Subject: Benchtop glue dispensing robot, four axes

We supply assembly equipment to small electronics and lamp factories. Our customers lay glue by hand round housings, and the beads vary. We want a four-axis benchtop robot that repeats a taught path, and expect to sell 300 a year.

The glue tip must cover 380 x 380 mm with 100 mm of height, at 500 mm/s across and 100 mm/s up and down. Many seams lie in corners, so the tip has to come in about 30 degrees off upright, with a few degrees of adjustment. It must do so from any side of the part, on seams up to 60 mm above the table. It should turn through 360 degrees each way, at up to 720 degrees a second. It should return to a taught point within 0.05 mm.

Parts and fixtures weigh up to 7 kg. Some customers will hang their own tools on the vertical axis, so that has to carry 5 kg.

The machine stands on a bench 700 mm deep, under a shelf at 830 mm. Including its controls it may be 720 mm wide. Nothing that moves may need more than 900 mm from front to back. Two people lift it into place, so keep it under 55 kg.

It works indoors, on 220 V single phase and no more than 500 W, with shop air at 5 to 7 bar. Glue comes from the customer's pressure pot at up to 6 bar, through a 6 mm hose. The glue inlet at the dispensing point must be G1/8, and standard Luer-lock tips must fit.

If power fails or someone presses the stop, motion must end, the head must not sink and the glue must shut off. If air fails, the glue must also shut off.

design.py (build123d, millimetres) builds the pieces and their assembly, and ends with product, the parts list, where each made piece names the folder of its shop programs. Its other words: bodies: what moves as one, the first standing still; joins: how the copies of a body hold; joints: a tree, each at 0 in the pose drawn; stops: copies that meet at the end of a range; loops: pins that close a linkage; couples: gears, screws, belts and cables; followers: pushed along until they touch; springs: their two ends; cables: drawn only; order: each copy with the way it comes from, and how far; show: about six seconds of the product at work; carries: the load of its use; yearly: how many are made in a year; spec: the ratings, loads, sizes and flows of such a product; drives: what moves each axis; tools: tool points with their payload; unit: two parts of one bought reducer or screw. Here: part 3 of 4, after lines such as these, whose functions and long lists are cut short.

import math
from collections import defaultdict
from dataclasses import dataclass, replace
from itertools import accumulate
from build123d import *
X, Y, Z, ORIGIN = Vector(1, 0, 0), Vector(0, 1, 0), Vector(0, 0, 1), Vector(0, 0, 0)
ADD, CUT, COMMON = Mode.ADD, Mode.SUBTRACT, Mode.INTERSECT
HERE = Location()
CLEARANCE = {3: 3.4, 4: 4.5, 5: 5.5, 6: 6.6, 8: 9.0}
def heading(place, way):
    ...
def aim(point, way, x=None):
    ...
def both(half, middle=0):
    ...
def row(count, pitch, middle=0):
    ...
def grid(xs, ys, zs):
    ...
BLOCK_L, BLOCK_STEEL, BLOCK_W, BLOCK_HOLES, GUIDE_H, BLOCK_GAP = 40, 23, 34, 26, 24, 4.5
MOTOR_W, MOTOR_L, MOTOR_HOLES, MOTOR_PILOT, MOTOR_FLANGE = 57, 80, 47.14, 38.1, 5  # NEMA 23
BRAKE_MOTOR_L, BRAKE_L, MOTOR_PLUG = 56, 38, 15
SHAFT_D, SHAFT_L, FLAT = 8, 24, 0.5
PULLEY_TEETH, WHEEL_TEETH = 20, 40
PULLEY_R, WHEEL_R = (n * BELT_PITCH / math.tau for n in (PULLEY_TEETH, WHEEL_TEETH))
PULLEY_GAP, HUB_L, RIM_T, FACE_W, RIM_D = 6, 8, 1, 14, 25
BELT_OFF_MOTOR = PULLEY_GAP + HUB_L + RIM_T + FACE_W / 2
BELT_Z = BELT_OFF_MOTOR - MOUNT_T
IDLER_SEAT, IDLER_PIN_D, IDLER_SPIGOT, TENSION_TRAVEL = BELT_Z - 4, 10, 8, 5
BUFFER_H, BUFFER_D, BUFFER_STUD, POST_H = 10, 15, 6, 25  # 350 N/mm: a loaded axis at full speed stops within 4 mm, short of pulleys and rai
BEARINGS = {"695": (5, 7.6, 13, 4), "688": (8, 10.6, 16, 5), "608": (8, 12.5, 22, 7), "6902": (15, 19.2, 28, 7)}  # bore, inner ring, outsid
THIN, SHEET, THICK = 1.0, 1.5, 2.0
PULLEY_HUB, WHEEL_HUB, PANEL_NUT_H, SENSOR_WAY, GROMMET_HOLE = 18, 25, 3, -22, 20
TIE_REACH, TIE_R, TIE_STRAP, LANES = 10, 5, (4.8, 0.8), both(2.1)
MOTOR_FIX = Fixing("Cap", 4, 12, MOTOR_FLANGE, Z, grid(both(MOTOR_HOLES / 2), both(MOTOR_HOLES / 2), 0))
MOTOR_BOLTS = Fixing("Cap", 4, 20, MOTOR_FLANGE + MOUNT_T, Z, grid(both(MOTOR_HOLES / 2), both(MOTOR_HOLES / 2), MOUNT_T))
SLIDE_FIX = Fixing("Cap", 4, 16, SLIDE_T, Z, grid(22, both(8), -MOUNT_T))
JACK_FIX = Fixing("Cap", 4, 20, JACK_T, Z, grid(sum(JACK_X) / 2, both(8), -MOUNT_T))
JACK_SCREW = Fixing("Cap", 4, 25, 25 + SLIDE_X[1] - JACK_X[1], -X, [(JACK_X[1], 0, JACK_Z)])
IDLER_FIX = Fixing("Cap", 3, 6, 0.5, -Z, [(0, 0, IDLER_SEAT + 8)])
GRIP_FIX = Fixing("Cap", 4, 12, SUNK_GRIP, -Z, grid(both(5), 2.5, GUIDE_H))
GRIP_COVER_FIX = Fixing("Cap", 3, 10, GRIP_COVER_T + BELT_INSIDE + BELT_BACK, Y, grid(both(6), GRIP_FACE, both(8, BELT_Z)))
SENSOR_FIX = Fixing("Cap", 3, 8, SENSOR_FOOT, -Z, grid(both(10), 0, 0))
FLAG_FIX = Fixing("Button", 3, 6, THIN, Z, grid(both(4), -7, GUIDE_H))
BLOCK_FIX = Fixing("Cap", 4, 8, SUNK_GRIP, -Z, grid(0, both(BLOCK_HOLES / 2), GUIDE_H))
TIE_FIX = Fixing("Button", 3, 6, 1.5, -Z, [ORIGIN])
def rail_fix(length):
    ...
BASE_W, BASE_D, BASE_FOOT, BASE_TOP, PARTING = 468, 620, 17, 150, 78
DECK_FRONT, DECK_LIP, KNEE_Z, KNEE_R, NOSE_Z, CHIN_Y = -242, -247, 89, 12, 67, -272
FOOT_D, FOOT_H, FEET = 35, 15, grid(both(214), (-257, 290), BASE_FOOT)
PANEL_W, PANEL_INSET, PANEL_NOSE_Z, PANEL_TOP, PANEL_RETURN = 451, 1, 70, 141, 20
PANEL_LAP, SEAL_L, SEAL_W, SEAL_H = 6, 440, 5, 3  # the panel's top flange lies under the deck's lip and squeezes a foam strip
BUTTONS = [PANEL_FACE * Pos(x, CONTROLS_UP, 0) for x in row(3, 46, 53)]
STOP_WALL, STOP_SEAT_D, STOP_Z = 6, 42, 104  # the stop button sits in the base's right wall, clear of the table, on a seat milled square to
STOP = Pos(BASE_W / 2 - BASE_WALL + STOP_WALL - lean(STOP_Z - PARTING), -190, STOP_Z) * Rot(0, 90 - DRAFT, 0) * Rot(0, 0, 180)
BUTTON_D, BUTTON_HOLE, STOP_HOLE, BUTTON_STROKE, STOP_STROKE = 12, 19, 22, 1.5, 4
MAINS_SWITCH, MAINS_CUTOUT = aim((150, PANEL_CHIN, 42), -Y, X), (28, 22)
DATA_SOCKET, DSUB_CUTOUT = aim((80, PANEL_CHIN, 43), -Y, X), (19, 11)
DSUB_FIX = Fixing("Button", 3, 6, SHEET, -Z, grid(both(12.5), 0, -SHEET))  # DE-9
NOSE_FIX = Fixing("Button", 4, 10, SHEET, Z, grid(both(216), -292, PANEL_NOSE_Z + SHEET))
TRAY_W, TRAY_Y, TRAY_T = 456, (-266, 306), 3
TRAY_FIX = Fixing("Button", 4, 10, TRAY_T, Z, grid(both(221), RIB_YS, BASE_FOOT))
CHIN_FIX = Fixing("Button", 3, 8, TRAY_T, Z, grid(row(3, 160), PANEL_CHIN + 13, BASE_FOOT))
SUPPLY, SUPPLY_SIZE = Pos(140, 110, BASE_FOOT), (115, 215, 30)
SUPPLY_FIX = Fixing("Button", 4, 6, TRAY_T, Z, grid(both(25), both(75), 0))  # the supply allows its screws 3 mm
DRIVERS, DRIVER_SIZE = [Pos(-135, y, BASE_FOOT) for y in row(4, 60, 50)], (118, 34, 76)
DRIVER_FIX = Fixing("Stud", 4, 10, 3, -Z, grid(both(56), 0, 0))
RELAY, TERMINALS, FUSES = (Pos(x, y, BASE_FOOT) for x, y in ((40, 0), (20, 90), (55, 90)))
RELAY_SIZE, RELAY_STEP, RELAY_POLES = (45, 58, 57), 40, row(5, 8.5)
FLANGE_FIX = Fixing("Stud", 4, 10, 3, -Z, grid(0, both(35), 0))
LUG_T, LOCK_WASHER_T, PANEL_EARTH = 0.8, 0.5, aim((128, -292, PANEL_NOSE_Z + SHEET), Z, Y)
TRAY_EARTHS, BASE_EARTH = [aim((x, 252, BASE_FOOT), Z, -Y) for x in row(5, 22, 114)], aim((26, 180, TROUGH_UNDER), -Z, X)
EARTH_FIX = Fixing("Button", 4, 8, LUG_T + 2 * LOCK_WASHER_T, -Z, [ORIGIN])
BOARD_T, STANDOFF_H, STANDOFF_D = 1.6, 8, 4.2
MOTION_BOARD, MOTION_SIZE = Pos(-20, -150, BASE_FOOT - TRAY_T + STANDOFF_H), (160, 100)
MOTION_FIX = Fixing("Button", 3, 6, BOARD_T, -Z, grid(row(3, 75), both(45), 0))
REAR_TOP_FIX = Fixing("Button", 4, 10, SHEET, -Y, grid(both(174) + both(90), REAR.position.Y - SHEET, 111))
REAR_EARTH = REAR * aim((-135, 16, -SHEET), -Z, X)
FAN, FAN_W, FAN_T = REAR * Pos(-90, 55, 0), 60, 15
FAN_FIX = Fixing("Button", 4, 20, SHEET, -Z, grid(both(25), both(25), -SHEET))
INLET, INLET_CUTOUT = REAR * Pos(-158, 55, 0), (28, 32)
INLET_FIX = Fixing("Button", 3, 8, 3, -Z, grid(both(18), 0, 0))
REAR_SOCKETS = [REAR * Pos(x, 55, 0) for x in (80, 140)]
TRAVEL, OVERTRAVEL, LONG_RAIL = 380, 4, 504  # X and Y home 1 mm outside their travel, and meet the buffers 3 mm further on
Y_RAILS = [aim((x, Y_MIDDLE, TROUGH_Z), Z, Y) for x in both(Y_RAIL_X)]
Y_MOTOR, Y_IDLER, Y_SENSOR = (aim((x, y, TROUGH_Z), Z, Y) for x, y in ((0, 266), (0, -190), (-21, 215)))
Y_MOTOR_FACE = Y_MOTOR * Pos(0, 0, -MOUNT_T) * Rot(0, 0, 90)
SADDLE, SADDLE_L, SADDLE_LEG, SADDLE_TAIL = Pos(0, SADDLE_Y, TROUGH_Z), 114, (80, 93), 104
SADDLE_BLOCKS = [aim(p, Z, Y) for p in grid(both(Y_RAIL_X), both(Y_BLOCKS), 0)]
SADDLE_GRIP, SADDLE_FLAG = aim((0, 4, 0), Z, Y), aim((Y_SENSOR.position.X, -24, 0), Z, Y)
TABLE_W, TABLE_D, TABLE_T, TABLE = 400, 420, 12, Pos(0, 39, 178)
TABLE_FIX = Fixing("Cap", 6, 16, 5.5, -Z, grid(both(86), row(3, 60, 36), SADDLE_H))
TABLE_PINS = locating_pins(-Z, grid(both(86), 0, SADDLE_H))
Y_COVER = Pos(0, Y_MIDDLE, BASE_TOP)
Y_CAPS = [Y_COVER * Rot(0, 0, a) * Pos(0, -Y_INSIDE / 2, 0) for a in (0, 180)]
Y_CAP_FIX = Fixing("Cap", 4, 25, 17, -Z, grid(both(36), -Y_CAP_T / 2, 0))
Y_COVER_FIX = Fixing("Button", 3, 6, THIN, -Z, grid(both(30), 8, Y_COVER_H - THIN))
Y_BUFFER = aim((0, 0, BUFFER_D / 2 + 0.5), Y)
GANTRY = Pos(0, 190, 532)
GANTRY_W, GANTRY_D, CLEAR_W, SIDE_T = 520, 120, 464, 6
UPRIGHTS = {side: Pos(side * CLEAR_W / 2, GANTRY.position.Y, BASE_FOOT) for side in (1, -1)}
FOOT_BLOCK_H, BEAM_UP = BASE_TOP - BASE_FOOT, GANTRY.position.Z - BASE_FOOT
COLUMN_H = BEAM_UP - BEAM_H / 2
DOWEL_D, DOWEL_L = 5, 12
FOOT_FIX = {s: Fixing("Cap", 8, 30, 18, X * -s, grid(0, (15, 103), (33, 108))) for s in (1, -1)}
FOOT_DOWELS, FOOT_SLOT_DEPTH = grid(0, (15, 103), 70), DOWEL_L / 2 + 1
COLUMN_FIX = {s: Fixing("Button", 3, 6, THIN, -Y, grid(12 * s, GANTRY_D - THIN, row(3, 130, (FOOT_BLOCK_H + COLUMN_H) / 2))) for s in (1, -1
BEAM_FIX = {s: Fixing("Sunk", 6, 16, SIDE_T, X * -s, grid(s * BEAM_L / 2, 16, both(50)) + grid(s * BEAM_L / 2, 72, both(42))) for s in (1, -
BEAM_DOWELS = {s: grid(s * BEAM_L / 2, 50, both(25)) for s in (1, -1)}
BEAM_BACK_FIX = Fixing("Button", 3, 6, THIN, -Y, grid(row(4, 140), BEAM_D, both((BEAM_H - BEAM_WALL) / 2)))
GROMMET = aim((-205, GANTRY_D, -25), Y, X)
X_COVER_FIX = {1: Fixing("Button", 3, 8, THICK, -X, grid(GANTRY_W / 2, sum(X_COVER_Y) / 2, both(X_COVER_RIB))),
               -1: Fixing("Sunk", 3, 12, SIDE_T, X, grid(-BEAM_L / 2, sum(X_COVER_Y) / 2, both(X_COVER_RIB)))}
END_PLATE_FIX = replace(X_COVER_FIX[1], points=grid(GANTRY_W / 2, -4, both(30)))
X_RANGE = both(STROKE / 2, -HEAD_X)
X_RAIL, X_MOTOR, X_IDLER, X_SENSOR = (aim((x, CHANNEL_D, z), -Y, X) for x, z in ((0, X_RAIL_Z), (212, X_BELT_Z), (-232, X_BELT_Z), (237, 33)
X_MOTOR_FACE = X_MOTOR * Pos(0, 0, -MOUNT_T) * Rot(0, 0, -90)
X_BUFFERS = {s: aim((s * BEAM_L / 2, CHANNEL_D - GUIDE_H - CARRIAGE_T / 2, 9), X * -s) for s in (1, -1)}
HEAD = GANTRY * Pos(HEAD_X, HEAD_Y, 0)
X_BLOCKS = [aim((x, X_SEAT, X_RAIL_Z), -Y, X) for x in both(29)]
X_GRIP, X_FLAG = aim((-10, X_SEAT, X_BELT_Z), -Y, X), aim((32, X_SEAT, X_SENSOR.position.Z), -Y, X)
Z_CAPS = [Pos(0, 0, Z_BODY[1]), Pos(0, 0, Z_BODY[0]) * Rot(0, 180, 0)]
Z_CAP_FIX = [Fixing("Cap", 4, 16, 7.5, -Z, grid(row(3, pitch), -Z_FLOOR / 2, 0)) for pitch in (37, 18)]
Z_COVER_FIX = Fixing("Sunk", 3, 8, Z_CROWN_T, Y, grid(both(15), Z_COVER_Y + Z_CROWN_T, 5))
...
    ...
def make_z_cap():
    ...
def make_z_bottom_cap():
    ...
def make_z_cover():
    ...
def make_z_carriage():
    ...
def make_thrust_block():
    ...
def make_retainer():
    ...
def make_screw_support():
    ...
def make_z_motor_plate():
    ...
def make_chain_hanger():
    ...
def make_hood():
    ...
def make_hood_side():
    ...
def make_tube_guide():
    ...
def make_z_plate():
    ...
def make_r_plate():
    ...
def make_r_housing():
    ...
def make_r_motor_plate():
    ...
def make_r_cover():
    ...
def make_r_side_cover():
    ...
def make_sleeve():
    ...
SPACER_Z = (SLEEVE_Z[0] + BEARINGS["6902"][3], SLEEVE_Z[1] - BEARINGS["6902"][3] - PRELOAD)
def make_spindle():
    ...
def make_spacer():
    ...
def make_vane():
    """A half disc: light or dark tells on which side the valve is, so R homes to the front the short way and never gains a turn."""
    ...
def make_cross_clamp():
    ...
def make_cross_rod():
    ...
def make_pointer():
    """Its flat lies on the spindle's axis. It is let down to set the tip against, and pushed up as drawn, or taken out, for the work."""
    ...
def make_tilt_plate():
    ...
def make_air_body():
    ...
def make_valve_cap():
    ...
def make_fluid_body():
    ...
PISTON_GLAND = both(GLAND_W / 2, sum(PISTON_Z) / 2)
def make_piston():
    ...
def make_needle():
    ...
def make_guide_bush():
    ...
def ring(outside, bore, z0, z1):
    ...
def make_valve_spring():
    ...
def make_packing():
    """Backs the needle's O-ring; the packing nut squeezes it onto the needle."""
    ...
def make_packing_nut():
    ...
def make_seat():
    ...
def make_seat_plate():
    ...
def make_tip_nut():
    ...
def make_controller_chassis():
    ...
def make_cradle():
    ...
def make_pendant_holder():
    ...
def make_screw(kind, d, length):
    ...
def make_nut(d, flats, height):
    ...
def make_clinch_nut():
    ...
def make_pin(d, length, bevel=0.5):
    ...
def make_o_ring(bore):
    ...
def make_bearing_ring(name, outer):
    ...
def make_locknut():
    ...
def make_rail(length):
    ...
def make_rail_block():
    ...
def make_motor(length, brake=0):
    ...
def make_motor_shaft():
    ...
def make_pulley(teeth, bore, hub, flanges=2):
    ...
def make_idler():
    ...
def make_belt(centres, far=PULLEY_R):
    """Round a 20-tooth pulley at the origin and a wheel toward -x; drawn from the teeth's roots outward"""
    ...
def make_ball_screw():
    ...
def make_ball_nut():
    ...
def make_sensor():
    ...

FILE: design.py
def make_cable_tie():
    wide, thick = TIE_STRAP
    with BuildPart() as part:
        extrude(pad((-4, TIE_REACH - 2), both(4), 2), TIE_FIX.grip)
        rounds(2 * TIE_R, [(TIE_REACH, -wide / 2, TIE_R)], Y, wide)
        drill(2 * (TIE_R - thick), [(TIE_REACH, -TIE_R, TIE_R)], Y, 2 * TIE_R)
        clear(TIE_FIX)
    return part.part


def make_panel_seal():
    with BuildPart() as part:
        block(both(SEAL_L / 2), both(SEAL_W / 2), (0, SEAL_H))
    return part.part


def make_buffer():
    with BuildPart() as part:
        disc(BUFFER_D, 0, BUFFER_H)
        disc(4, -BUFFER_STUD, 0)
    return part.part


def make_buffer_post():
    with BuildPart() as part:
        hexagon(7, 0, POST_H)
        disc(4, -8, 0)
        disc(4, POST_H - 8, POST_H, CUT)
    return part.part


def make_foot():
    with BuildPart() as part:
        turned([(0, 0), (FOOT_D / 2 - 2, 0, 3), (FOOT_D / 2, FOOT_H, 1), (0, FOOT_H)])
        disc(8, FOOT_H, BASE_FOOT + 12)
    return part.part


def chain_plates(sketch, outer):
    near = CHAIN_W / 2 - (CHAIN_PLATE if outer else 2 * CHAIN_PLATE + CHAIN_PLAY)
    for s in (1, -1):
        extrude(sketch.moved(Pos(0, s * near, 0)), CHAIN_PLATE, dir=Y * s)


def chain_cheek(pivot, to):
    """A side plate, round about its pivot."""
    with BuildSketch(front(0)) as sketch:
        with Locations((pivot, 0)):
            Circle(CHAIN_H / 2)
        with Locations(((pivot + to) / 2, 0)):
            Rectangle(abs(to - pivot), CHAIN_H)
    return sketch.sketch


def chain_pins():
    for s in (1, -1):
        rounds(CHAIN_PIN, [(0, s * (CHAIN_W / 2 - CHAIN_SKIN - CHAIN_PLAY), 0)], Y * -s, CHAIN_PLATE)


def chain_sockets(x):
    drill(CHAIN_PIN + CHAIN_PLAY, [(x, CHAIN_SKIN - CHAIN_W / 2, 0)], Y, CHAIN_W - 2 * CHAIN_SKIN)


def make_chain_link():
    waist, inside = both(3.5, CHAIN_PITCH / 2), CHAIN_W / 2 - 2 * CHAIN_PLATE - CHAIN_PLAY
    with BuildPart() as part:
        chain_plates(chain_cheek(CHAIN_PITCH, 4), outer=True)
        drill(CHAIN_H + 1, [(0, -CHAIN_W, 0)], Y, 2 * CHAIN_W)
        chain_sockets(CHAIN_PITCH)
        heel = [(0, 0), (waist[0], 0), (waist[0], -CHAIN_H / 2), (0, -CHAIN_H / 2)]  # room to bend one way only
        extrude(outline(heel, front(0)), CHAIN_W, both=True, mode=CUT)
        chain_plates(chain_cheek(0, waist[1]), outer=False)
        chain_pins()
        block(waist, both(CHAIN_W / 2), both(CHAIN_H / 2))
        block(waist, both(inside), both(CHAIN_H / 2 - CHAIN_PLATE), CUT)
    return part.part


def make_chain_end(fixed):
    half, inside = CHAIN_H / 2, CHAIN_W / 2 - 2 * CHAIN_PLATE - CHAIN_PLAY
    with BuildPart() as part:
        wedge = [(half + 0.5, -half), (CHAIN_TAIL, -half), (CHAIN_TAIL, CHAIN_FLOOR - half), (21, half), (half + 0.5, half)]
        extrude(outline(wedge, front(0)), CHAIN_W / 2, both=True)
        block((0, CHAIN_TAIL), both(inside), (CHAIN_FLOOR - half, half), CUT)
        block((0, CHAIN_WAY[0][1]), both(inside), both(half), CUT)
        chain_plates(chain_cheek(0, half + 1), outer=fixed)
        if fixed:
            chain_sockets(0)
            clear(CHAIN_FIX, sunk=CHAIN_FLOOR)
        else:
            chain_pins()
            drill(CLEARANCE[HANGER_FIX.d], HANGER_FIX.points, Z, CHAIN_FLOOR)
    return part.part


def make_supply():
    wide, long, high = SUPPLY_SIZE
    with BuildPart() as part:
        block(both(wide / 2), both(long / 2), (0, high))
        block(both(4), (-long / 2, 14 - long / 2), (14, high), CUT, [Pos(x, 0, 0) for x in row(9, 9.5)])  # terminals
        slots(40, 3, [Pos(0, y, high - 1) for y in row(8, 6, 55)], 1)
        drill(4, SUPPLY_FIX.points, Z, 4.5)
    return part.part


def make_driver():
    long, wide, high = DRIVER_SIZE
    with BuildPart() as part:
        block(both(long / 2), both(wide / 2), (0, DRIVER_FIX.grip))
        block(both(long / 2 - 11), both(wide / 2), (0, high - 10))
        block(both(2), (wide / 2 - 8, wide / 2), (DRIVER_FIX.grip, high), CUT, [Pos(x, 0, 0) for x in row(11, 8)])  # fins
        block(both(16), both(5), (0, high), ADD, [Pos(x, -6, 0) for x in both(24)])  # signal plug, power and motor plug
        clear(DRIVER_FIX)
    return part.part


def make_relay():
    wide, long, high = RELAY_SIZE
    with BuildPart() as part:
        extrude(pad(both(10), both(41), 4), FLANGE_FIX.grip)
        block(both(wide / 2), both(long / 2), (0, RELAY_STEP))
        block(both(wide / 2), both(long / 2 - 14), (0, high))
        drill(6, grid(RELAY_POLES, both(long / 2 - 7), RELAY_STEP), -Z, 3)  # four poles and the coil
        clear(FLANGE_FIX)
    return part.part


def make_terminal_block():
    with BuildPart() as part:
        block(both(11), both(41), (0, FLANGE_FIX.grip))
        block(both(11), both(24.5), (0, 17))
        block(both(11), both(3.3), (10, 17), CUT, [Pos(0, y, 0) for y in row(6, 8)])
        clear(FLANGE_FIX)
    return part.part


def make_earth_lug():
    with BuildPart() as part:
        disc(8, 0, LUG_T)
        block((0, 14), both(2), (0, LUG_T))
        block((7, 14), both(2), (0, 4))
        disc(4.3, 0, 1, CUT)
    return part.part


def make_fan():
    zs = (-SHEET - FAN_T, -SHEET)
    with BuildPart() as part:
        extrude(pad(both(FAN_W / 2), both(FAN_W / 2), 4, level(zs[0])), FAN_T)
        disc(FAN_W - 3, *zs, CUT)
        disc(24, zs[0], zs[1] - 2)
        block(both(FAN_W / 2), both(1.5), (zs[0], zs[0] + 2), ADD, [HERE, Rot(0, 0, 90)])
        block((10, 26), both(6), both(0.5), ADD, [Pos(0, 0, sum(zs) / 2) * Rot(0, 0, a) * Rot(35, 0, 0) for a in range(0, 360, 72)])
        drill(CLEARANCE[FAN_FIX.d], FAN_FIX.points, -Z, FAN_T)
    return part.part


def make_inlet():
    wide, high = INLET_CUTOUT
    with BuildPart() as part:
        extrude(pad(both(22), both(high / 2 + 2), 4), INLET_FIX.grip)
        block(both(wide / 2 - 0.3), both(high / 2 - 0.3), (-40, 0))
        extrude(outline(mirrored([(12, -3), (12, 8), (7, 13)]), level(INLET_FIX.grip)), -17, mode=CUT)
        block(both(1), both(2), (-15, -1), ADD, [Pos(-7, 3, 0), Pos(7, 3, 0), Pos(0, 7, 0)])
        block(both(11), (-14, -6), (0, 4))  # fuse drawer
        clear(INLET_FIX)
    return part.part


def make_dsub():
    with BuildPart() as part:
        extrude(pad(both(15.5), both(6.3), 1, level(-SHEET)), -5)
        extrude(outline(mirrored([(7.2, -4, 2), (8.4, 4, 2)]), level(-12)), 16)
        drill(1.1, grid(row(5, 2.77), 1.4, 4) + grid(row(4, 2.77), -1.4, 4), -Z, 5)
        tap(DSUB_FIX, through=5)
    return part.part


def make_rocker_body(cutout, panel):
    wide, high = cutout[0] / 2 - 0.1, cutout[1] / 2 - 0.1
    with BuildPart() as part:
        extrude(pad(both(wide + 2.4), both(high + 1.8), 1), 2)
        barbs = mirrored([(wide, -18), (wide, -panel - 5), (wide + 0.6, -panel), (wide, -panel), (wide, 0)])
        extrude(outline(barbs, front(0)), high, both=True)
        block(both(wide - 2.5), both(high - 1.5), (-5, 2), CUT)
        block(both(0.4), both(3), (-26, -18), ADD, [Pos(x, 0, 0) for x in row(3, 10)])
    return part.part


def make_rocker(cutout):
    wide, high = cutout[0] / 2 - 2.6, cutout[1] / 2 - 1.6
    with BuildPart() as part:
        extrude(outline([(-wide, -5), (wide, -5), (wide, 2.5), (0, 3.5), (-wide, 7)], front(0)), high, both=True)
    return part.part


def make_button_body():
    with BuildPart() as part:
        turned([(0, -30), (8, -30), (8, -16), (BUTTON_HOLE / 2, -16), (BUTTON_HOLE / 2, 0), (11, 0), (11, 1), (10, 2), (9, 2), (9, -3), (0, -3)])
    return part.part


def make_button():
    with BuildPart() as part:
        disc(BUTTON_D - 0.1, BUTTON_STROKE - 3, 2)
    return part.part


def make_stop_body():
    with BuildPart() as part:
        turned([(0, -45), (10, -45), (10, -14), (STOP_HOLE / 2, -14), (STOP_HOLE / 2, 0), (20, 0), (20, 2), (14, 3), (14, 11), (7, 11), (7, -4), (0, -4)])
    return part.part


def make_mushroom():
    with BuildPart() as part:
        turned([(0, 0), (6.95, 0), (6.95, 11 + STOP_STROKE), (15.5, 11 + STOP_STROKE, 1), (15.5, 26, 3), (0, 28)])
    return part.part


def make_lamp():
    with BuildPart() as part:
        turned([(0, -18), (LAMP_HOLE / 2, -18), (LAMP_HOLE / 2, 0), (4, 0), (4, 2), (2, 2), (2, 4, 1.5), (0, 4)])
    return part.part


def make_vacuum_valve():
    with BuildPart() as part:
        disc(VACUUM_HOLE, -8, 0)
        disc(10, -34, -8)
        rounds(3, grid(0, both(2.5), -34), -Z, 6)  # barbs for suction and air
        disc(14, 0, 3)
        disc(4.1, -10, 3, CUT)
    return part.part


def make_knob(d, z0, z1, stem):
    with BuildPart() as part:
        turned([(0, z0), (d / 2, z0), (0.46 * d, z1, 1.5), (0, z1)])
        flutes(12, 0.54 * d, 0.2 * d, z0 + 4, z1)
        disc(stem, -9.9, z0)
    return part.part


def make_regulator():
    with BuildPart() as part:
        extrude(pad(both(19), both(19), 8, level(-THIN)), -40)
        disc(REGULATOR_HOLE, -THIN, 7)
        rounds(9, [(-27, 0, -28)], X, 54)  # push-in ports
        disc(8.1, -10, 7, CUT)
    return part.part


def make_gauge():
    with BuildPart() as part:
        turned([(0, -36), (5, -36), (5, -22), (GAUGE_HOLE / 2, -22), (GAUGE_HOLE / 2, 0), (23, 0), (23, 6, 2), (20, 6), (20, 2), (0, 2)])
    return part.part


def make_dial():
    with BuildPart() as part:
        disc(40, 2, 3)
        block((15, 18.5), both(0.3), (2.7, 3), CUT, [Rot(0, 0, a) for a in range(-45, 226, 27)])
        block((-5, 14), both(0.5), (3, 4), ADD, [Rot(0, 0, -55)])
        disc(3, 3, 4.5)
    return part.part


def make_bulkhead():
    with BuildPart() as part:
        disc(BULKHEAD_HOLE, -14, 12)
        hexagon(17, 0, 5)
        disc(TUBE_D, -14, 12, CUT)
    return part.part


def make_gland():
    with BuildPart() as part:
        turned([(3, -8), (6, -8), (6, 5.5), (8.35, 5.5), (8.35, 16), (6, 22), (3, 22)])
        hexagon(15, 0, 3.5)
        disc(6, 0, 3.5, CUT)
    return part.part


def make_grommet():
    with BuildPart() as part:
        turned([(8, -THIN - 2), (10, -THIN - 2), (10.7, -THIN), (10, -THIN), (10, 0), (12.5, 0), (12.5, 2, 1), (8, 2)])
    return part.part


def make_solenoid_valve():
    with BuildPart() as part:
        block(both(28), both(13), (0, 18))
        block((-62, -28), both(11), (0, 24))
        rounds(9, grid(row(3, 16), 0, 18), Z, 10)
        rounds(9, [(-16, -13, 9)], -Y, 10)  # exhaust of the opening air
        drill(3, SOLENOID_FIX.points, Z, 7)
    return part.part


def make_elbow():
    with BuildPart() as part:
        disc(5, -4, 0)
        hexagon(8, 0, 3)
        disc(7.5, 3, 12.5)
        rounds(8.5, [(0, -2, 7.8)], Y, 15)
        disc(2.5, -4, 8.5, CUT)
        drill(TUBE_D, [(0, -1.5, 7.8)], Y, 15)
    return part.part


def make_glue_fitting():
    with BuildPart() as part:
        disc(PIPE_D, -FITTING_THREAD, 0)
        hexagon(13, 0, 4)
        disc(10, 4, FITTING_L)
        disc(3, -FITTING_THREAD, 0, CUT)
        disc(TUBE_D, 0, FITTING_L, CUT)
    return part.part


def make_glue_union():
    lower, upper = grid(0, both(UNION_L / 2), UNION_D / 2)
    with BuildPart() as part:
        extrude(pad(both(13), both(4), 3), UNION_D / 2)
        rounds(UNION_D - 0.4, [lower], Y, UNION_L)
        drill(3, [lower], Y, UNION_L)
        drill(TUBE_D, [lower], Y, FITTING_L)
        drill(6, [upper], -Y, FITTING_L)
        tap(UNION_FIX, through=UNION_D / 2)
    return part.part


def make_micrometer():
    with BuildPart() as part:
        turned([(1.55, -MICROMETER_STEM), (3, -MICROMETER_STEM), (3, 0), (6, 0), (6, 1.5), (2.5, 3), (2.5, 26), (1.55, 26)])
    return part.part


def make_thimble():
    with BuildPart() as part:
        tip = PISTON_STEM + LIFT - CAP_TOP
        turned([(0, tip), (1.5, tip), (1.5, 26 + LIFT), (2.55, 26 + LIFT), (2.55, 16), (3.5, 16), (5, 18), (5, 39.5), (4.5, 40), (0, 40)])
        block((4.8, 5.1), both(0.15), (18, 21), CUT, [Rot(0, 0, a) for a in range(0, 360, 36)])
    return part.part


def make_tip_hub():
    mouth = (LUER_D + LUER_TAPER * (TIP_RIM[1] - LUER_Z)) / 2
    with BuildPart() as part:
        turned([(mouth, TIP_RIM[1]), (LUER_LUGS / 2, TIP_RIM[1]), (LUER_LUGS / 2, TIP_RIM[0]), (LUER_HUB / 2, TIP_RIM[0]), (2.8, HUB_END + 5), (1.2, HUB_END), (0.6, HUB_END),
                (0.6, LUER_Z - 3), (LUER_D / 2, LUER_Z - 1), (LUER_D / 2, LUER_Z)])
    return part.part


def make_pendant():
    shape = mirrored([(PENDANT_GRIP / 2, PENDANT_Z[0], 8), (PENDANT_GRIP / 2, 0), (PENDANT_HEAD / 2, 0, 2), (PENDANT_HEAD / 2, PENDANT_Z[1], 6)])
    face = THICK + PENDANT_T
    with BuildPart() as part:
        extrude(outline(shape, flank(THICK)), PENDANT_T, dir=X)
        block((face - 1, face), both(38), (20, 74), CUT)  # display
        block((face - 1, face), both(30), (-106, -8), CUT)
        block((face - 1, face), both(5), both(5), ADD, [Pos(p) for p in grid(0, row(4, 14), row(6, 15, -57))])  # keys
    return part.part


# ================================================================ the drag chain's shape
def chain_pivots(bends):
    headings = [math.radians(180 - turn) for turn in accumulate(bends)]
    return [ORIGIN, *accumulate(Vector(math.cos(a), 0, math.sin(a)) * CHAIN_PITCH for a in headings)]


def chain_bends(x):
    """The angle at each pivot with the head moved by x: the loop rolls along, and the upper run tips to meet the head."""
    def bends(start, tight):
        return [max(0, min(k + 1, start + 180 / CHAIN_BEND) - max(k, start)) * CHAIN_BEND * tight for k in range(CHAIN_LINKS)]

    def miss(start, tight):
        return chain_pivots(bends(start, tight))[-1] - Vector(CHAIN_RUN + x, 0, CHAIN_RISE)

    start, tight, step = (CHAIN_LINKS - 2 - (CHAIN_RUN + x) / CHAIN_PITCH) / 2, 1, 1e-5
    for _ in range(12):
        off = miss(start, tight)
        a, b = (miss(start + step, tight) - off) / step, (miss(start, tight + step) - off) / step
        start, tight = start - off.cross(b).Y / a.cross(b).Y, tight - a.cross(off).Y / a.cross(b).Y
    return bends(start, tight)


CHAIN_POSE = chain_bends(0)
LYING_LINKS = next(k for k, bend in enumerate(chain_bends(X_RANGE[1])) if bend)
CHAIN_PIVOTS = chain_pivots(CHAIN_POSE)
LINKS = [CHAIN * Pos(p) * Rot(0, turn - 180, 0) for p, turn in zip(CHAIN_PIVOTS, accumulate(CHAIN_POSE))]

# ================================================================ where each copy goes, in the order of assembly
PLACES, BODIES, JOINS = defaultdict(list), defaultdict(list, frame=[]), []
FAR = 150


def numbers(vector):
    return [round(v, 5) for v in Vector(vector)]


def copy(piece, place, body="frame", **joins):
    """Enters one copy, with its joins (press="Base-1"), and gives its name."""
    PLACES[piece].append(place)
    BODIES[body].append(last(piece))
    JOINS.extend([last(piece), other, how] for how, other in joins.items())
    return last(piece)


def last(piece):
    return f"{piece}-{len(PLACES[piece])}"


def step(names, source, travel=FAR):
    return [{"put": names, "from": numbers(source), "travel": travel}]


def put(piece, places, source=Z, body="frame", travel=FAR, **joins):
    return step([copy(piece, p, body, **joins) for p in (places if isinstance(places, list) else [places])], source, travel)


def screw(fixing, frame=HERE, body="frame", approach=20):
    fixing = fixing.moved(frame)
    return put(fixing.name, [aim(p, -fixing.way) for p in fixing.heads], -fixing.way, body, fixing.length + approach)


def nuts(fixing, through, frame=HERE, body="frame"):
    fixing = fixing.moved(frame)
    return put(f"Nut M{fixing.d}", [aim(p + fixing.way * through, fixing.way) for p in fixing.points], fixing.way, body, 14)


def studs(fixing, t, sheet):
    """Clinched flush into a sheet's far face."""
    return put(f"Stud M{fixing.d}", [aim(Vector(p) + fixing.way * t, -fixing.way) for p in fixing.points], fixing.way, press=sheet)


def dowels(pins, frame, body, holder):
    pins = pins.moved(frame)
    return put("Locating pin", [aim(p, pins.way) for p in pins.heads], -pins.way, body, 30, press=holder)


def stud_nuts(fixing):
    return nuts(replace(fixing, way=-fixing.way), fixing.grip)


def group(name, steps, source, travel=FAR):
    return [{"group": name, "steps": steps}, *step([f"@{name}"], source, travel)]


def wound(piece, place, body):
    return [{"put": [copy(piece, place, body)], "in_place": "wound"}]


def bearing(name, place, source, housing, shaft):
    """housing, shaft: each ring's body, and the copy that it is pressed to; with none it is pushed on, and floats or is held by a nut or screw."""
    return step([copy(f"Bearing {name} {side}", place, body, **({"press": mate} if mate else {})) for side, (body, mate) in (("outer", housing), ("inner", shaft))], source)


def pulley(piece, place, bore, body):
    steps = put(piece, place, heading(place, Z), body)
    for way in (X, -Y):
        steps += put("Set screw M4x5", place * aim(way * (bore / 2 - FLAT + 5) + Z * HUB_L / 2, way), heading(place, way), body, 20)
    return steps


def motor(axis, place, body, piece="Motor"):
    rotor = f"{axis} rotor"
    steps = step([copy(piece, place, body), copy(f"{piece} shaft", place, rotor)], Z) + pulley("Pulley", place * Pos(0, 0, PULLEY_GAP), SHAFT_D, rotor)
    return group(f"{axis} motor", steps, heading(place, -Z))


def sensor(place, body="frame"):
    return put("Home sensor", place, heading(place, Z), body) + screw(SENSOR_FIX, place, body)


def flag(place, body):
    return put("Flag", place, heading(place, -Z), body) + screw(FLAG_FIX, place, body)


def ties(places, body):
    return [s for place in places.values() for s in put("Cable tie", HEAD * place, heading(place, Z), body) + screw(TIE_FIX, HEAD * place, body)]


def belt_drive(axis, drive, face, idler, grip, carriage):
    """Motor, tensioner, idler, belt and belt clamp of X or Y."""
    out, wheel = heading(drive, Z), f"{axis} idler"
    steps = group(f"{axis} tensioner", put("Idler slide", idler) + put("Idler pin", idler, out, press=last("Idler slide")), -out) + screw(SLIDE_FIX, idler)
    jack = screw(JACK_SCREW, idler) + put("Nut M4", idler * aim(JACK_SCREW.points[0], X, Y), heading(idler, -X)) + put("Jack block", idler, heading(idler, -X))
    steps += group(f"{axis} jack", jack, -out) + screw(JACK_FIX, idler)
    clamp = put("Belt block", grip, out, carriage) + put(f"{axis} belt", drive * Pos(0, 0, BELT_Z), out)
    clamp += put("Belt cover", grip, heading(grip, -Y), carriage) + screw(GRIP_COVER_FIX, grip, carriage)
    # the clamp is screwed onto the belt on the bench; pulley and idler then go into the slack loop, and the jack screw tensions it
    steps += group(f"{axis} belt clamp", clamp, out) + motor(axis, face, "frame") + screw(MOTOR_FIX, face)
    inside = put("Idler", idler, out, wheel)
    for z in (IDLER_SEAT, BELT_Z):
        inside += bearing("695", idler * Pos(0, 0, z), out, (wheel, last("Idler")), ("frame", None))
    return steps + group(wheel, inside, out) + put("Washer M3", idler * Pos(IDLER_FIX.points[0]), out) + screw(IDLER_FIX, idler)


def panel_part(pieces, place, nut, t):
    """A control that goes in from the front, with its nut behind the panel. pieces: (name, body)."""
    out = heading(place, Z)
    return step([copy(name, place, body) for name, body in pieces], out) + put(nut, place * Pos(0, 0, -t) * Rot(180, 0, 0), -out, travel=50)

def earth(place):
    """One lug between two toothed washers, on a spot that is masked from the coat."""
    stack = (("Lock washer", 0), ("Earth lug", LOCK_WASHER_T), ("Lock washer", LOCK_WASHER_T + LUG_T))
    return [s for piece, z in stack for s in put(piece, place * Pos(0, 0, z), heading(place, Z), travel=14)]


def earth_stud(place, t, sheet):
    return studs(EARTH_FIX.moved(place), t, sheet) + earth(place) + stud_nuts(EARTH_FIX.moved(place))


def dsub(place):
    return put("Data socket", place, heading(place, -Z), travel=40) + screw(DSUB_FIX, place)


def board(piece, place, fixing, sheet):
    out = heading(place, Z)
    posts = put("Standoff", [place * Pos(p) * Pos(0, 0, -STANDOFF_H) for p in fixing.points], -out, press=sheet)
    return posts + put(piece, place, out) + screw(fixing, place)


def motor_nuts(place, body):
    return screw(MOTOR_BOLTS, place, body) + nuts(MOTOR_BOLTS, 0, place, body)


def rail_with_blocks(piece, length, rail, blocks, fixed, moving):
    names = [copy(piece, rail, fixed), *(copy("Rail block", b, moving) for b in blocks)]
    steps = step(names, heading(rail, Z))
    along, fixing = heading(rail, X), rail_fix(length).moved(rail)
    middle = sum((b.position for b in blocks), ORIGIN) / len(blocks)
    reach = (blocks[0].position - middle).length + BLOCK_L / 2 + 6
    for end in (1, -1):  # the blocks are run off the screws that are being set
        heads = [p for p in fixing.heads if ((p - rail.position).dot(along) > 1) == (end < 0)]
        edge = max((p - middle).dot(along) * end for p in heads)
        steps += put(fixing.name, [aim(p, -fixing.way) for p in heads], -fixing.way, fixed, 40)
        steps[-1]["aside"] = {name: numbers(along * end * (edge + reach)) for name in names[1:]}
    return steps


def y_axis():
    steps = put("Base", HERE) + earth(BASE_EARTH) + screw(EARTH_FIX, BASE_EARTH)
    for k, rail in enumerate(Y_RAILS):
        steps += rail_with_blocks("Long rail", LONG_RAIL, rail, [SADDLE * b for b in SADDLE_BLOCKS[2 * k:2 * k + 2]], "frame", "table")
    steps += sensor(Y_SENSOR) + belt_drive("Y", Y_MOTOR, Y_MOTOR_FACE, Y_IDLER, SADDLE * SADDLE_GRIP, "table")
    steps += group("saddle", put("Saddle", SADDLE, Z, "table") + dowels(TABLE_PINS, SADDLE, "table", "Saddle-1") + flag(SADDLE * SADDLE_FLAG, "table"), Z)
    for place in SADDLE_BLOCKS:
        steps += screw(BLOCK_FIX, SADDLE * place, "table")
    steps += screw(GRIP_FIX, SADDLE * SADDLE_GRIP, "table")
    for k, cap in enumerate(Y_CAPS):
        steps += group(f"Y cap {k + 1}", put("Y cap", cap) + put("Buffer", cap * Y_BUFFER, heading(cap, Y)), Z) + screw(Y_CAP_FIX, cap)
    steps += put("Y cover", Y_COVER) + screw(Y_COVER_FIX, Y_CAPS[0]) + screw(Y_COVER_FIX, Y_CAPS[1])
    return steps + put("Table", TABLE, Z, "table") + screw(TABLE_FIX, SADDLE, "table")


def front_panel():
    steps = put("Front panel", HERE) + put("Clinch nut", [Pos(p) * Pos(0, 0, SHEET) for p in CHIN_FIX.points], Z, travel=20, press="Front panel-1")
    steps += earth_stud(PANEL_EARTH, SHEET, "Front panel-1") + put("Panel seal", Pos(0, DECK_LIP + PANEL_LAP / 2, PANEL_TOP), glue="Front panel-1")
    for k, place in enumerate(BUTTONS):
        steps += panel_part([("Button body", "frame"), ("Button ring", "frame"), ("Button", f"button {k + 1}")], place, "Button nut", SHEET)
    steps += dsub(DATA_SOCKET)
    steps += step([copy("Mains switch", MAINS_SWITCH, snap="Front panel-1"), copy("Mains rocker", MAINS_SWITCH)], -Y)
    steps = group("front panel", steps, -Y) + screw(NOSE_FIX)
    return steps + panel_part([("Stop body", "frame"), ("Mushroom", "mushroom")], STOP, "Stop nut", STOP_WALL)


def tray():
    steps = put("Tray", HERE)
    for place in TRAY_EARTHS:
        steps += earth_stud(place, TRAY_T, "Tray-1")
    for fixing in TRAY_STUDS:
        steps += studs(fixing, TRAY_T, "Tray-1")
    steps += board("Motion board", MOTION_BOARD, MOTION_FIX, "Tray-1") + put("Power supply", SUPPLY) + screw(SUPPLY_FIX, SUPPLY)
    steps += put("Stepper driver", DRIVERS) + put("Stop relay", RELAY) + put("Terminal block", TERMINALS) + put("Fuse block", FUSES)
    steps += group("rear panel", put("Rear panel", HERE) + earth_stud(REAR_EARTH, SHEET, "Rear panel-1"), Z)
    for fixing in TRAY_STUDS:
        steps += stud_nuts(fixing)
    steps += put("Fan", FAN, Z) + screw(FAN_FIX, FAN) + nuts(FAN_FIX, FAN_T, FAN)
    steps += put("Mains inlet", INLET, Y) + screw(INLET_FIX, INLET) + nuts(INLET_FIX, SHEET, INLET) + dsub(REAR_SOCKETS[0]) + dsub(REAR_SOCKETS[1])
    steps = group("tray", steps, -Z) + screw(TRAY_FIX) + screw(CHIN_FIX) + screw(REAR_TOP_FIX)
    return steps + put("Foot washer", [Pos(x, y, FOOT_H) for x, y, _ in FEET], -Z) + put("Foot", [Pos(x, y, 0) for x, y, _ in FEET], -Z)


def gantry():
    beam = put("Beam", GANTRY) + rail_with_blocks("Long rail", LONG_RAIL, GANTRY * X_RAIL, [HEAD * b for b in X_BLOCKS], "frame", "head")
    beam += sensor(GANTRY * X_SENSOR) + belt_drive("X", GANTRY * X_MOTOR, GANTRY * X_MOTOR_FACE, GANTRY * X_IDLER, HEAD * X_GRIP, "head")
    beam += group("X carriage", put("X carriage", HEAD, Z, "head") + flag(HEAD * X_FLAG, "head"), -Y)
    for place in X_BLOCKS:
        beam += screw(BLOCK_FIX, HEAD * place, "head")
    beam += screw(GRIP_FIX, HEAD * X_GRIP, "head")
    steps = []
    for side, frame in UPRIGHTS.items():
        beam += put("Dowel", [GANTRY * aim(p, X) * Pos(0, 0, -DOWEL_L / 2) for p in BEAM_DOWELS[side]], X * side, press="Beam-1")
        steps += put("Dowel", [frame * aim(p, X) * Pos(0, 0, -DOWEL_L / 2) for p in FOOT_DOWELS], X * side, press="Base-1")
    for side, name in ((1, "Right upright"), (-1, "Left upright")):
        frame, out = UPRIGHTS[side], X * side
        column = put(name, frame) + put("Buffer", GANTRY * X_BUFFERS[side], -out)
        if side < 0:
            column += put("Cradle", CASE, -X) + screw(CRADLE_FIX, CASE)
        column += put("Column cover", frame if side > 0 else frame * Pos(0, 0, FOOT_BLOCK_H + COLUMN_H) * Rot(0, 180, 0), -out) + screw(COLUMN_FIX[side], frame)
        steps += group(name.lower(), column, out) + screw(FOOT_FIX[side], frame)
        if side > 0:
            steps += group("beam", beam, -X)
        steps += screw(BEAM_FIX[side], GANTRY)
    steps += put("Pendant holder", HOLDER, X) + screw(HOLDER_FIX, HOLDER)
    return steps + put("Beam back", GANTRY, Y) + screw(BEAM_BACK_FIX, GANTRY) + put("Grommet", GANTRY * GROMMET, Y, snap="Beam back-1")


def beam_cover():
    """It slides in through the right upright and behind the finished head, and comes out the same way for service."""
    cover = put("Beam cover", GANTRY) + put("Cover end plate", GANTRY, X) + screw(X_COVER_FIX[1], GANTRY)
    return group("beam cover", cover, X, GANTRY_W) + screw(END_PLATE_FIX, GANTRY) + screw(X_COVER_FIX[-1], GANTRY)


def drag_chain():
    steps = put("Chain foot", CHAIN_ENDS[0], X) + screw(CHAIN_FIX, CHAIN)
    for name in [*(copy("Chain link", p, f"link {k + 1}") for k, p in enumerate(LINKS)), copy("Chain head", CHAIN_ENDS[1], "head")]:
        steps.append({"put": [name], "in_place": "opened"})  # the side plates spring over the pins
    return steps


def z_axis():
    thrust, support, mount = HEAD * THRUST, HEAD * SUPPORT, HEAD * Z_MOTOR
    body = put("Z body", HEAD, Z, "head") + dowels(THRUST_PINS, thrust, "head", "Z body-1") + dowels(SUPPORT_PINS, support, "head", "Z body-1")
    body += rail_with_blocks("Z rail", Z_RAIL_L, HEAD * Z_RAIL, [HEAD * b for b in Z_BLOCKS], "head", "slide")
    body += sensor(HEAD * Z_SENSOR, "head") + ties(BODY_TIES, "head")
    steps = put("Head dowel", [HEAD * aim(p, Y) * Pos(0, 0, -DOWEL_L / 2) for p in Z_DOWELS], -Y, "head", press="X carriage-1")
    steps += group("Z body", body, -Y) + screw(Z_BODY_FIX, HEAD, "head")
    upper = put("Thrust block", thrust, Z, "head")
    for z in (0, THRUST_H / 2):
        upper += bearing("608", thrust * Pos(0, 0, z), Z, ("head", "Thrust block-1"), ("Z screw", None))
    upper += put("Retainer", thrust, Z, "head") + screw(RETAINER_FIX, thrust, "head")
    lower = put("Screw support", support, Z, "head") + put("Buffer post", support * Pos(SUPPORT_BUFFER), Z, "head")
    lower += put("Buffer", support * Pos(SUPPORT_BUFFER) * Pos(0, 0, POST_H), Z, "head")
    drive = step([copy("Ball screw", thrust, "Z screw"), copy("Ball nut", HEAD * BALL_NUT, "slide")], Z)
    carriage = put("Z carriage", HEAD, Z, "slide") + dowels(Z_PLATE_PINS, HEAD, "slide", "Z carriage-1") + flag(HEAD * Z_FLAG, "slide")
    drive += group("Z carriage", carriage, Z, 200) + screw(NUT_FIX, HEAD * BALL_NUT, "slide")
    drive += group("thrust block", upper, Z)
    for z in (THRUST_H, THRUST_H + THIN_NUT_H):  # two thin nuts, jammed
        drive += put("Screw locknut", thrust * Pos(0, 0, z), Z, "Z screw")
    drive += pulley("Screw pulley", HEAD * Pos(SCREW_X, SCREW_Y, Z_MOTOR_Z + PULLEY_GAP), SCREW_END_D, "Z screw")
    drive += bearing("688", support * Pos(0, 0, -BEARINGS["688"][3]), -Z, ("head", None), ("Z screw", "Ball screw-1")) + group("screw support", lower, -Z)
    steps += group("Z drive", drive, -Y) + screw(THRUST_FIX, thrust, "head") + screw(SUPPORT_FIX, support, "head")
    for place in Z_BLOCKS:
        steps += screw(BLOCK_FIX, HEAD * place, "slide")
    plate = put("Z motor plate", HEAD, Z, "head") + motor("Z", mount, "head", "Brake motor") + motor_nuts(mount, "head")
    plate += wound("Z belt", mount * Pos(0, 0, BELT_OFF_MOTOR) * Rot(0, 0, -90), "head")
    steps += group("Z motor plate", plate, Z) + screw(Z_MOUNT_FIX, HEAD, "head")  # the belt comes down over the screw pulley's open side
    top = put("Z cap", HEAD * Z_CAPS[0], Z, "head") + put("Buffer", HEAD * Z_CAPS[0] * Z_BUFFER, -Z, "head")
    steps += group("top cap", top, Z) + put("Z bottom cap", HEAD * Z_CAPS[1], -Y, "head") + put("Z cover", HEAD, -Y, "head")
    for cap, fixing in zip(Z_CAPS, Z_CAP_FIX):
        steps += screw(fixing, HEAD * cap, "head") + screw(Z_COVER_FIX, HEAD * cap, "head")
    steps += drag_chain() + put("Chain hanger", CHAIN_ENDS[1], Y, "head") + screw(HANGER_FIX, CHAIN_ENDS[1], "head")
    steps += nuts(HANGER_FIX, CHAIN_FLOOR, CHAIN_ENDS[1], "head")
    side = put("Hood side", HEAD, Z, "head") + put("Tube guide", HEAD * TUBE_GUIDE, -X, "head") + screw(TUBE_GUIDE_FIX, HEAD * TUBE_GUIDE, "head")
    steps += group("hood side", side, Z) + screw(HOOD_FIX[-1], HEAD, "head") + put("Hood", HEAD, Z, "head") + screw(HOOD_FIX[1], HEAD, "head")
    for side, sheet in ((-1, "Hood side-1"), (1, "Hood-1")):
        steps += put("Grommet", HEAD * HOOD_WAYS[side], X * side, "head", 30, snap=sheet)
    plate = put("Z plate", HEAD, Z, "slide") + dowels(R_PLATE_PINS, ROTARY, "slide", "Z plate-1") + ties(PLATE_TIES, "slide")
    return steps + group("Z plate", plate, -Y) + screw(Z_PLATE_FIX, HEAD, "slide")


def r_axis():
    mount, keyed = ROTARY * R_MOTOR, ROTARY * Rot(0, 0, R_OFF_HOME)
    seats = (("slide", "Sleeve-1"), ("spindle", None))
    cartridge = put("Sleeve", ROTARY, Z, "slide") + bearing("6902", ROTARY * Pos(0, 0, SLEEVE_Z[0]), -Z, *seats) + put("Spindle", keyed, -Z, "spindle", 200)
    cartridge += put("Spacer", ROTARY, Z, "spindle", 200) + bearing("6902", ROTARY * Pos(0, 0, SPACER_Z[1] + PRELOAD), Z, *seats)
    steps = put("R housing", ROTARY, Z, "slide") + dowels(HOUSING_PINS, ROTARY, "slide", "R housing-1")
    steps += group("spindle", cartridge, Z, 220) + screw(SLEEVE_FIX, ROTARY, "slide")
    steps += put("Home sensor", ROTARY * R_SENSOR, Z, "slide") + screw(SENSOR_FIX, ROTARY * R_SENSOR, "slide", approach=10)
    steps += put("Shim ring", ROTARY * Pos(0, 0, SLEEVE_Z[1]), Z, "spindle") + put("Vane", keyed, Z, "spindle")
    wheel, *set_screws = pulley("Spindle pulley", keyed * Pos(0, 0, VANE_Z + THIN), JOURNAL_D, "spindle")
    steps += [wheel, *put("Spindle locknut", ROTARY * Pos(0, 0, LOCKNUT_Z), Z, "spindle"), *set_screws]
    steps += put("R plate", ROTARY, Y, "slide") + screw(HOUSING_FIX, ROTARY, "slide")
    drive = put("R motor plate", ROTARY, Z, "slide") + motor("R", mount, "slide") + motor_nuts(mount, "slide")
    drive += wound("R belt", mount * Pos(0, 0, BELT_OFF_MOTOR) * Rot(0, 0, 90), "slide")
    steps += group("R drive", drive, Z) + screw(R_MOUNT_FIX, ROTARY, "slide")  # the belt comes down over the spindle pulley's open side
    steps += put("Glue union", ROTARY * UNION, Z, "slide") + screw(UNION_FIX, ROTARY * UNION, "slide")
    steps += put("Pointer", ROTARY * Pos(0, 0, SPINDLE_Z[0]), -Z, "spindle") + put("Cross clamp", CLAMP, -Z, "spindle", clamp="Spindle-1")
    steps += screw(POINTER_FIX, CLAMP, "spindle") + screw(PINCH_FIX[0], CLAMP, "spindle")
    steps += put("Cross rod", CLAMP * Pos(0, ROD_Y, 0), X, "spindle", clamp="Cross clamp-1") + screw(PINCH_FIX[1], CLAMP, "spindle")
    steps += group("tilt plate", put("Tilt plate", VALVE, Z, "valve") + dowels(VALVE_PINS, VALVE, "valve", "Tilt plate-1"), -Y) + screw(TILT_FIX, PIVOT, "valve")
    steps = group("R unit", steps, -Y, 300) + screw(R_PLATE_FIX, ROTARY, "slide") + put("R cover", ROTARY, -Y, "slide")
    for side, shift in ((1, 0), (-1, THIN - R_COVER_W)):
        steps += screw(R_COVER_FIX[side], ROTARY, "slide") + put("R side cover", ROTARY * Pos(shift, 0, 0), X * side, "slide") + screw(R_SIDE_FIX[side], ROTARY, "slide")
    return steps


def valve():
    up = heading(VALVE, Z)

    def at(z):
        return VALVE * Pos(0, 0, z)

    plunger = put("Piston", VALVE, up, "needle") + put("Needle", VALVE, -up, "needle") + put("Piston seal", at(sum(PISTON_GLAND) / 2), up, "needle")
    air = put("Air body", VALVE, up, "valve") + put("Rod seal", at(BORE_FLOOR - BUSH_L - GLAND_W / 2), up, "valve") + put("Guide bush", VALVE, up, "valve", press="Air body-1")
    air += group("plunger", plunger, up) + put("Valve spring", at(PISTON_Z[1]), up, "valve") + put("Cap seal", at(AIR_TOP - FACE_GLAND / 2), up, "valve")
    cap = put("Valve cap", VALVE, up, "valve") + put("Rod seal", at(SPIGOT_Z + THIN + GLAND_W / 2), -up, "valve") + put("Seal retainer", at(SPIGOT_Z), -up, "valve")
    air += group("valve cap", cap, up) + screw(VALVE_CAP_FIX, VALVE, "valve")
    air += step([copy("Micrometer", at(CAP_TOP), "valve"), copy("Thimble", at(CAP_TOP), "thimble")], up)
    air += put("Air elbow", [VALVE * place for place in ELBOWS], -Y, "valve")
    fluid = put("Fluid body", VALVE, up, "valve") + put("Needle seal", at(PACKING_Z[0] - GLAND_W / 2), up, "valve")
    fluid += put("Packing", VALVE, up, "valve") + put("Packing nut", VALVE, up, "valve") + put("Glue fitting", VALVE * GLUE_FITTING, -Y, "valve")
    steps = air + group("fluid section", fluid, -up) + screw(FLUID_FIX, VALVE, "valve")
    steps += put("Seat seal", at(SEAT_SPIGOT[1] + FACE_GLAND / 2), -up, "valve") + put("Seat", VALVE, -up, "valve") + put("Seat plate", VALVE, -up, "valve")
    steps += screw(SEAT_FIX, VALVE, "valve") + step([copy("Tip hub", VALVE, "valve"), copy("Tip cannula", VALVE, "valve")], -up) + put("Tip nut", VALVE, -up, "valve")
    return group("valve", steps, -Y, 300) + screw(VALVE_FIX, VALVE, "valve")


def controller():
    steps = put("Controller chassis", CASE) + panel_part([("Lamp", "frame")], CASE * LAMP, "Lamp nut", THIN)
    steps += panel_part([("Vacuum valve", "frame"), ("Vacuum knob", "vacuum knob")], CASE * VACUUM, "Panel nut", THIN)
    for piece, place in (("Outlet coupling", OUTLET), *(("Bulkhead fitting", port) for port in CASE_PORTS)):
        steps += panel_part([(piece, "frame")], CASE * place, "Panel nut", THIN)
    steps += panel_part([("Cable gland", "frame")], CASE * CASE_GLAND, "Gland nut", THIN) + panel_part([("Gauge", "frame"), ("Gauge dial", "frame")], CASE * GAUGE, "Gauge nut", THIN)
    steps += put("Regulator", CASE * REGULATOR, Y, travel=40) + put("Regulator nut", CASE * REGULATOR, -Y) + put("Regulator knob", CASE * REGULATOR, -Y, "regulator knob")
    for place in CASE_ROCKERS:
        steps += step([copy("Controller switch", CASE * place, snap="Controller chassis-1"), copy("Controller rocker", CASE * place)], -Y)
    steps += put("Solenoid valve", CASE * SOLENOID, -X) + screw(SOLENOID_FIX, CASE * SOLENOID) + board("Timer board", CASE * TIMER_BOARD, TIMER_FIX, "Controller chassis-1")
    cover = put("Controller cover", CASE) + put("Clinch nut", [CASE * aim(p, -Y) * Pos(0, 0, THIN) for p in CASE_FIX.points], -Y, travel=200, press="Controller cover-1")
    steps += group("controller cover", cover, -X) + screw(CASE_FIX, CASE)
    JOINS.append(["Gauge dial-1", "Gauge-1", "press"])  # the gauge comes with its dial in it
    JOINS.append(["Controller cover-1", "Cradle-1", "rests"])
    return group("controller", steps, Z, 400)


ORDER = y_axis() + front_panel() + gantry() + tray() + z_axis() + r_axis() + valve() + beam_cover() + controller()
ORDER += put("Pendant", HOLDER, Z, travel=220, rests="Pendant holder-1")


def copies(piece, shape):
    return [place * shape for place in PLACES[piece]]


def screws(kind, d, length):
    return copies(f"{kind} screw M{d}x{length}", make_screw(kind, d, length))


if __name__ == "__main__":
    assembly = Compound(children=[
        *copies("Base", make_base()),  # Base
        *copies("Long rail", make_rail(LONG_RAIL)),  # Long rail
        *copies("Rail block", make_rail_block()),  # Rail block
        *copies("Home sensor", make_sensor()),  # Home sensor
        *copies("Idler slide", make_idler_slide()),  # Idler slide
        *copies("Idler pin", make_idler_pin()),  # Idler pin
        *copies("Nut M4", make_nut(4, 7, 3.2)),  # Nut M4
        *copies("Jack block", make_jack_block()),  # Jack block
        *copies("Motor", make_motor(MOTOR_L)),  # Motor
        *copies("Motor shaft", make_motor_shaft()),  # Motor shaft
        *copies("Pulley", make_pulley(PULLEY_TEETH, SHAFT_D, PULLEY_HUB)),  # Pulley
        *copies("Idler", make_idler()),  # Idler
        *copies("Bearing 695 outer", make_bearing_ring("695", outer=True)),  # Bearing 695 outer
        *copies("Bearing 695 inner", make_bearing_ring("695", outer=False)),  # Bearing 695 inner
        *copies("Washer M3", ring(7, 3.2, 0, 0.5)),  # Washer M3
        *copies("Y belt", make_belt((Y_MOTOR.position - Y_IDLER.position).length)),  # Y belt
        *copies("Belt block", make_belt_block()),  # Belt block
        *copies("Belt cover", make_belt_cover()),  # Belt cover
        *copies("Saddle", make_saddle()),  # Saddle
        *copies("Flag", make_flag()),  # Flag
        *copies("Y cover", make_y_cover()),  # Y cover
        *copies("Y cap", make_y_cap()),  # Y cap
        *copies("Nut M3", make_nut(3, 5.5, 2.4)),  # Nut M3
        *copies("Locating pin", make_pin(TABLE_PINS.d, TABLE_PINS.length)),  # Locating pin
        *copies("Table", make_table()),  # Table
        *copies("Front panel", make_front_panel()),  # Front panel
        *copies("Panel seal", make_panel_seal()),  # Panel seal
        *copies("Clinch nut", make_clinch_nut()),  # Clinch nut
        *copies("Button body", make_button_body()),  # Button body
        *copies("Button ring", ring(18, BUTTON_D, -3, 2)),  # Button ring
        *copies("Button", make_button()),  # Button
        *copies("Button nut", make_nut(BUTTON_HOLE, 22, PANEL_NUT_H)),  # Button nut
        *copies("Stop body", make_stop_body()),  # Stop body
        *copies("Mushroom", make_mushroom()),  # Mushroom
        *copies("Stop nut", make_nut(STOP_HOLE, 27, PANEL_NUT_H)),  # Stop nut
        *copies("Data socket", make_dsub()),  # Data socket
        *copies("Mains switch", make_rocker_body(MAINS_CUTOUT, SHEET)),  # Mains switch

        *copies("Mains rocker", make_rocker(MAINS_CUTOUT)),  # Mains rocker
        *copies("Beam", make_beam()),  # Beam
        *copies("X belt", make_belt((X_MOTOR.position - X_IDLER.position).length)),  # X belt
        *copies("X carriage", make_x_carriage()),  # X carriage
        *copies("Dowel", make_pin(DOWEL_D, DOWEL_L)),  # Dowel
        *copies("Right upright", make_right_upright()),  # Right upright
        *copies("Buffer", make_buffer()),  # Buffer
        *copies("Pendant holder", make_pendant_holder()),  # Pendant holder
        *copies("Column cover", make_column_cover()),  # Column cover
        *copies("Beam cover", make_beam_cover()),  # Beam cover
        *copies("Cover end plate", make_cover_end_plate()),  # Cover end plate
        *copies("Left upright", make_left_upright()),  # Left upright
        *copies("Cradle", make_cradle()),  # Cradle
        *copies("Beam back", make_beam_back()),  # Beam back
        *copies("Grommet", make_grommet()),  # Grommet
        *copies("Tray", make_tray()),  # Tray
        *copies("Standoff", ring(STANDOFF_D, 3, 0, STANDOFF_H)),  # Standoff
        *copies("Motion board", make_motion_board()),  # Motion board
        *copies("Power supply", make_supply()),  # Power supply
        *copies("Stepper driver", make_driver()),  # Stepper driver
        *copies("Stop relay", make_relay()),  # Stop relay
        *copies("Terminal block", make_terminal_block()),  # Terminal block
        *copies("Fuse block", make_terminal_block()),  # Fuse block
        *copies("Earth lug", make_earth_lug()),  # Earth lug
        *copies("Stud M4", make_pin(4, 10, 0)),  # Stud M4
        *copies("Lock washer", ring(8, 4.3, 0, LOCK_WASHER_T)),  # Lock washer
        *copies("Rear panel", make_rear_panel()),  # Rear panel
        *copies("Fan", make_fan()),  # Fan
        *copies("Mains inlet", make_inlet()),  # Mains inlet
        *copies("Foot washer", ring(30, 8.4, 0, BASE_FOOT - FOOT_H)),  # Foot washer
        *copies("Foot", make_foot()),  # Foot
        *copies("Z body", make_z_body()),  # Z body
        *copies("Z rail", make_rail(Z_RAIL_L)),  # Z rail
        *copies("Cable tie", make_cable_tie()),  # Cable tie
        *copies("Z motor plate", make_z_motor_plate()),  # Z motor plate
        *copies("Head dowel", make_pin(Z_DOWEL_D, DOWEL_L, 0.6)),  # Head dowel
        *copies("Thrust block", make_thrust_block()),  # Thrust block
        *copies("Bearing 608 outer", make_bearing_ring("608", outer=True)),  # Bearing 608 outer
        *copies("Bearing 608 inner", make_bearing_ring("608", outer=False)),  # Bearing 608 inner
        *copies("Retainer", make_retainer()),  # Retainer
        *copies("Screw support", make_screw_support()),  # Screw support
        *copies("Buffer post", make_buffer_post()),  # Buffer post
        *copies("Bearing 688 outer", make_bearing_ring("688", outer=True)),  # Bearing 688 outer
        *copies("Bearing 688 inner", make_bearing_ring("688", outer=False)),  # Bearing 688 inner
        *copies("Ball screw", make_ball_screw()),  # Ball screw
        *copies("Ball nut", make_ball_nut()),  # Ball nut
        *copies("Z carriage", make_z_carriage()),  # Z carriage
        *copies("Screw locknut", make_nut(8, 13, THIN_NUT_H)),  # Screw locknut
        *copies("Screw pulley", make_pulley(PULLEY_TEETH, SCREW_END_D, PULLEY_HUB, flanges=1)),  # Screw pulley
        *copies("Brake motor", make_motor(BRAKE_MOTOR_L, BRAKE_L)),  # Brake motor
        *copies("Brake motor shaft", make_motor_shaft()),  # Brake motor shaft
        *copies("Z belt", make_belt(Z_CENTRES)),  # Z belt
        *copies("Z cap", make_z_cap()),  # Z cap
        *copies("Z bottom cap", make_z_bottom_cap()),  # Z bottom cap
        *copies("Z cover", make_z_cover()),  # Z cover
        *copies("Chain foot", make_chain_end(fixed=True)),  # Chain foot
        *copies("Chain link", make_chain_link()),  # Chain link
        *copies("Chain head", make_chain_end(fixed=False)),  # Chain head
        *copies("Chain hanger", make_chain_hanger()),  # Chain hanger
        *copies("Hood", make_hood()),  # Hood
        *copies("Hood side", make_hood_side()),  # Hood side
        *copies("Tube guide", make_tube_guide()),  # Tube guide
        *copies("Z plate", make_z_plate()),  # Z plate
        *copies("Sleeve", make_sleeve()),  # Sleeve
        *copies("Bearing 6902 outer", make_bearing_ring("6902", outer=True)),  # Bearing 6902 outer
        *copies("Bearing 6902 inner", make_bearing_ring("6902", outer=False)),  # Bearing 6902 inner
        *copies("Spindle", make_spindle()),  # Spindle
        *copies("Spacer", make_spacer()),  # Spacer
        *copies("Shim ring", ring(SPACER_D, JOURNAL_D + 0.1, 0, VANE_Z - SLEEVE_Z[1])),  # Shim ring
        *copies("Spindle locknut", make_locknut()),  # Spindle locknut
        *copies("R housing", make_r_housing()),  # R housing
        *copies("Vane", make_vane()),  # Vane
        *copies("Spindle pulley", make_pulley(WHEEL_TEETH, JOURNAL_D, WHEEL_HUB, flanges=1)),  # Spindle pulley
        *copies("R plate", make_r_plate()),  # R plate
        *copies("R motor plate", make_r_motor_plate()),  # R motor plate
        *copies("R belt", make_belt(R_CENTRES, WHEEL_R)),  # R belt
        *copies("Glue union", make_glue_union()),  # Glue union
        *copies("Pointer", make_pointer()),  # Pointer
        *copies("Cross clamp", make_cross_clamp()),  # Cross clamp
        *copies("Cross rod", make_cross_rod()),  # Cross rod
        *copies("Tilt plate", make_tilt_plate()),  # Tilt plate
        *copies("R cover", make_r_cover()),  # R cover
        *copies("R side cover", make_r_side_cover()),  # R side cover
        *copies("Piston", make_piston()),  # Piston
        *copies("Needle", make_needle()),  # Needle
        *copies("Piston seal", make_o_ring(17.5)),  # Piston seal
        *copies("Air body", make_air_body()),  # Air body
        *copies("Rod seal", make_o_ring(3)),  # Rod seal
        *copies("Guide bush", make_guide_bush()),  # Guide bush
        *copies("Valve spring", make_valve_spring()),  # Valve spring
        *copies("Cap seal", make_o_ring(21)),  # Cap seal
        *copies("Valve cap", make_valve_cap()),  # Valve cap
        *copies("Seal retainer", ring(SPRING_D, 4.3, 0, THIN)),  # Seal retainer
        *copies("Micrometer", make_micrometer()),  # Micrometer
        *copies("Thimble", make_thimble()),  # Thimble
        *copies("Air elbow", make_elbow()),  # Air elbow
        *copies("Fluid body", make_fluid_body()),  # Fluid body
        *copies("Needle seal", make_o_ring(3)),  # Needle seal
        *copies("Packing", make_packing()),  # Packing
        *copies("Packing nut", make_packing_nut()),  # Packing nut
        *copies("Glue fitting", make_glue_fitting()),  # Glue fitting
        *copies("Seat seal", make_o_ring(5)),  # Seat seal
        *copies("Seat", make_seat()),  # Seat
        *copies("Seat plate", make_seat_plate()),  # Seat plate
        *copies("Tip hub", make_tip_hub()),  # Tip hub
        *copies("Tip cannula", ring(1.2, 0.84, TIP_END, LUER_Z - 3)),  # Tip cannula
        *copies("Tip nut", make_tip_nut()),  # Tip nut
        *copies("Controller chassis", make_controller_chassis()),  # Controller chassis
        *copies("Lamp", make_lamp()),  # Lamp
        *copies("Lamp nut", make_nut(LAMP_HOLE, 9, PANEL_NUT_H)),  # Lamp nut
        *copies("Vacuum valve", make_vacuum_valve()),  # Vacuum valve
        *copies("Vacuum knob", make_knob(13, 3.2, 22, 4)),  # Vacuum knob
        *copies("Panel nut", make_nut(BULKHEAD_HOLE, 15, PANEL_NUT_H)),  # Panel nut
        *copies("Outlet coupling", make_bulkhead()),  # Outlet coupling
        *copies("Bulkhead fitting", make_bulkhead()),  # Bulkhead fitting
        *copies("Cable gland", make_gland()),  # Cable gland
        *copies("Gland nut", make_nut(BULKHEAD_HOLE, 17, PANEL_NUT_H)),  # Gland nut
        *copies("Gauge", make_gauge()),  # Gauge
        *copies("Gauge dial", make_dial()),  # Gauge dial
        *copies("Gauge nut", make_nut(GAUGE_HOLE, 46, PANEL_NUT_H)),  # Gauge nut
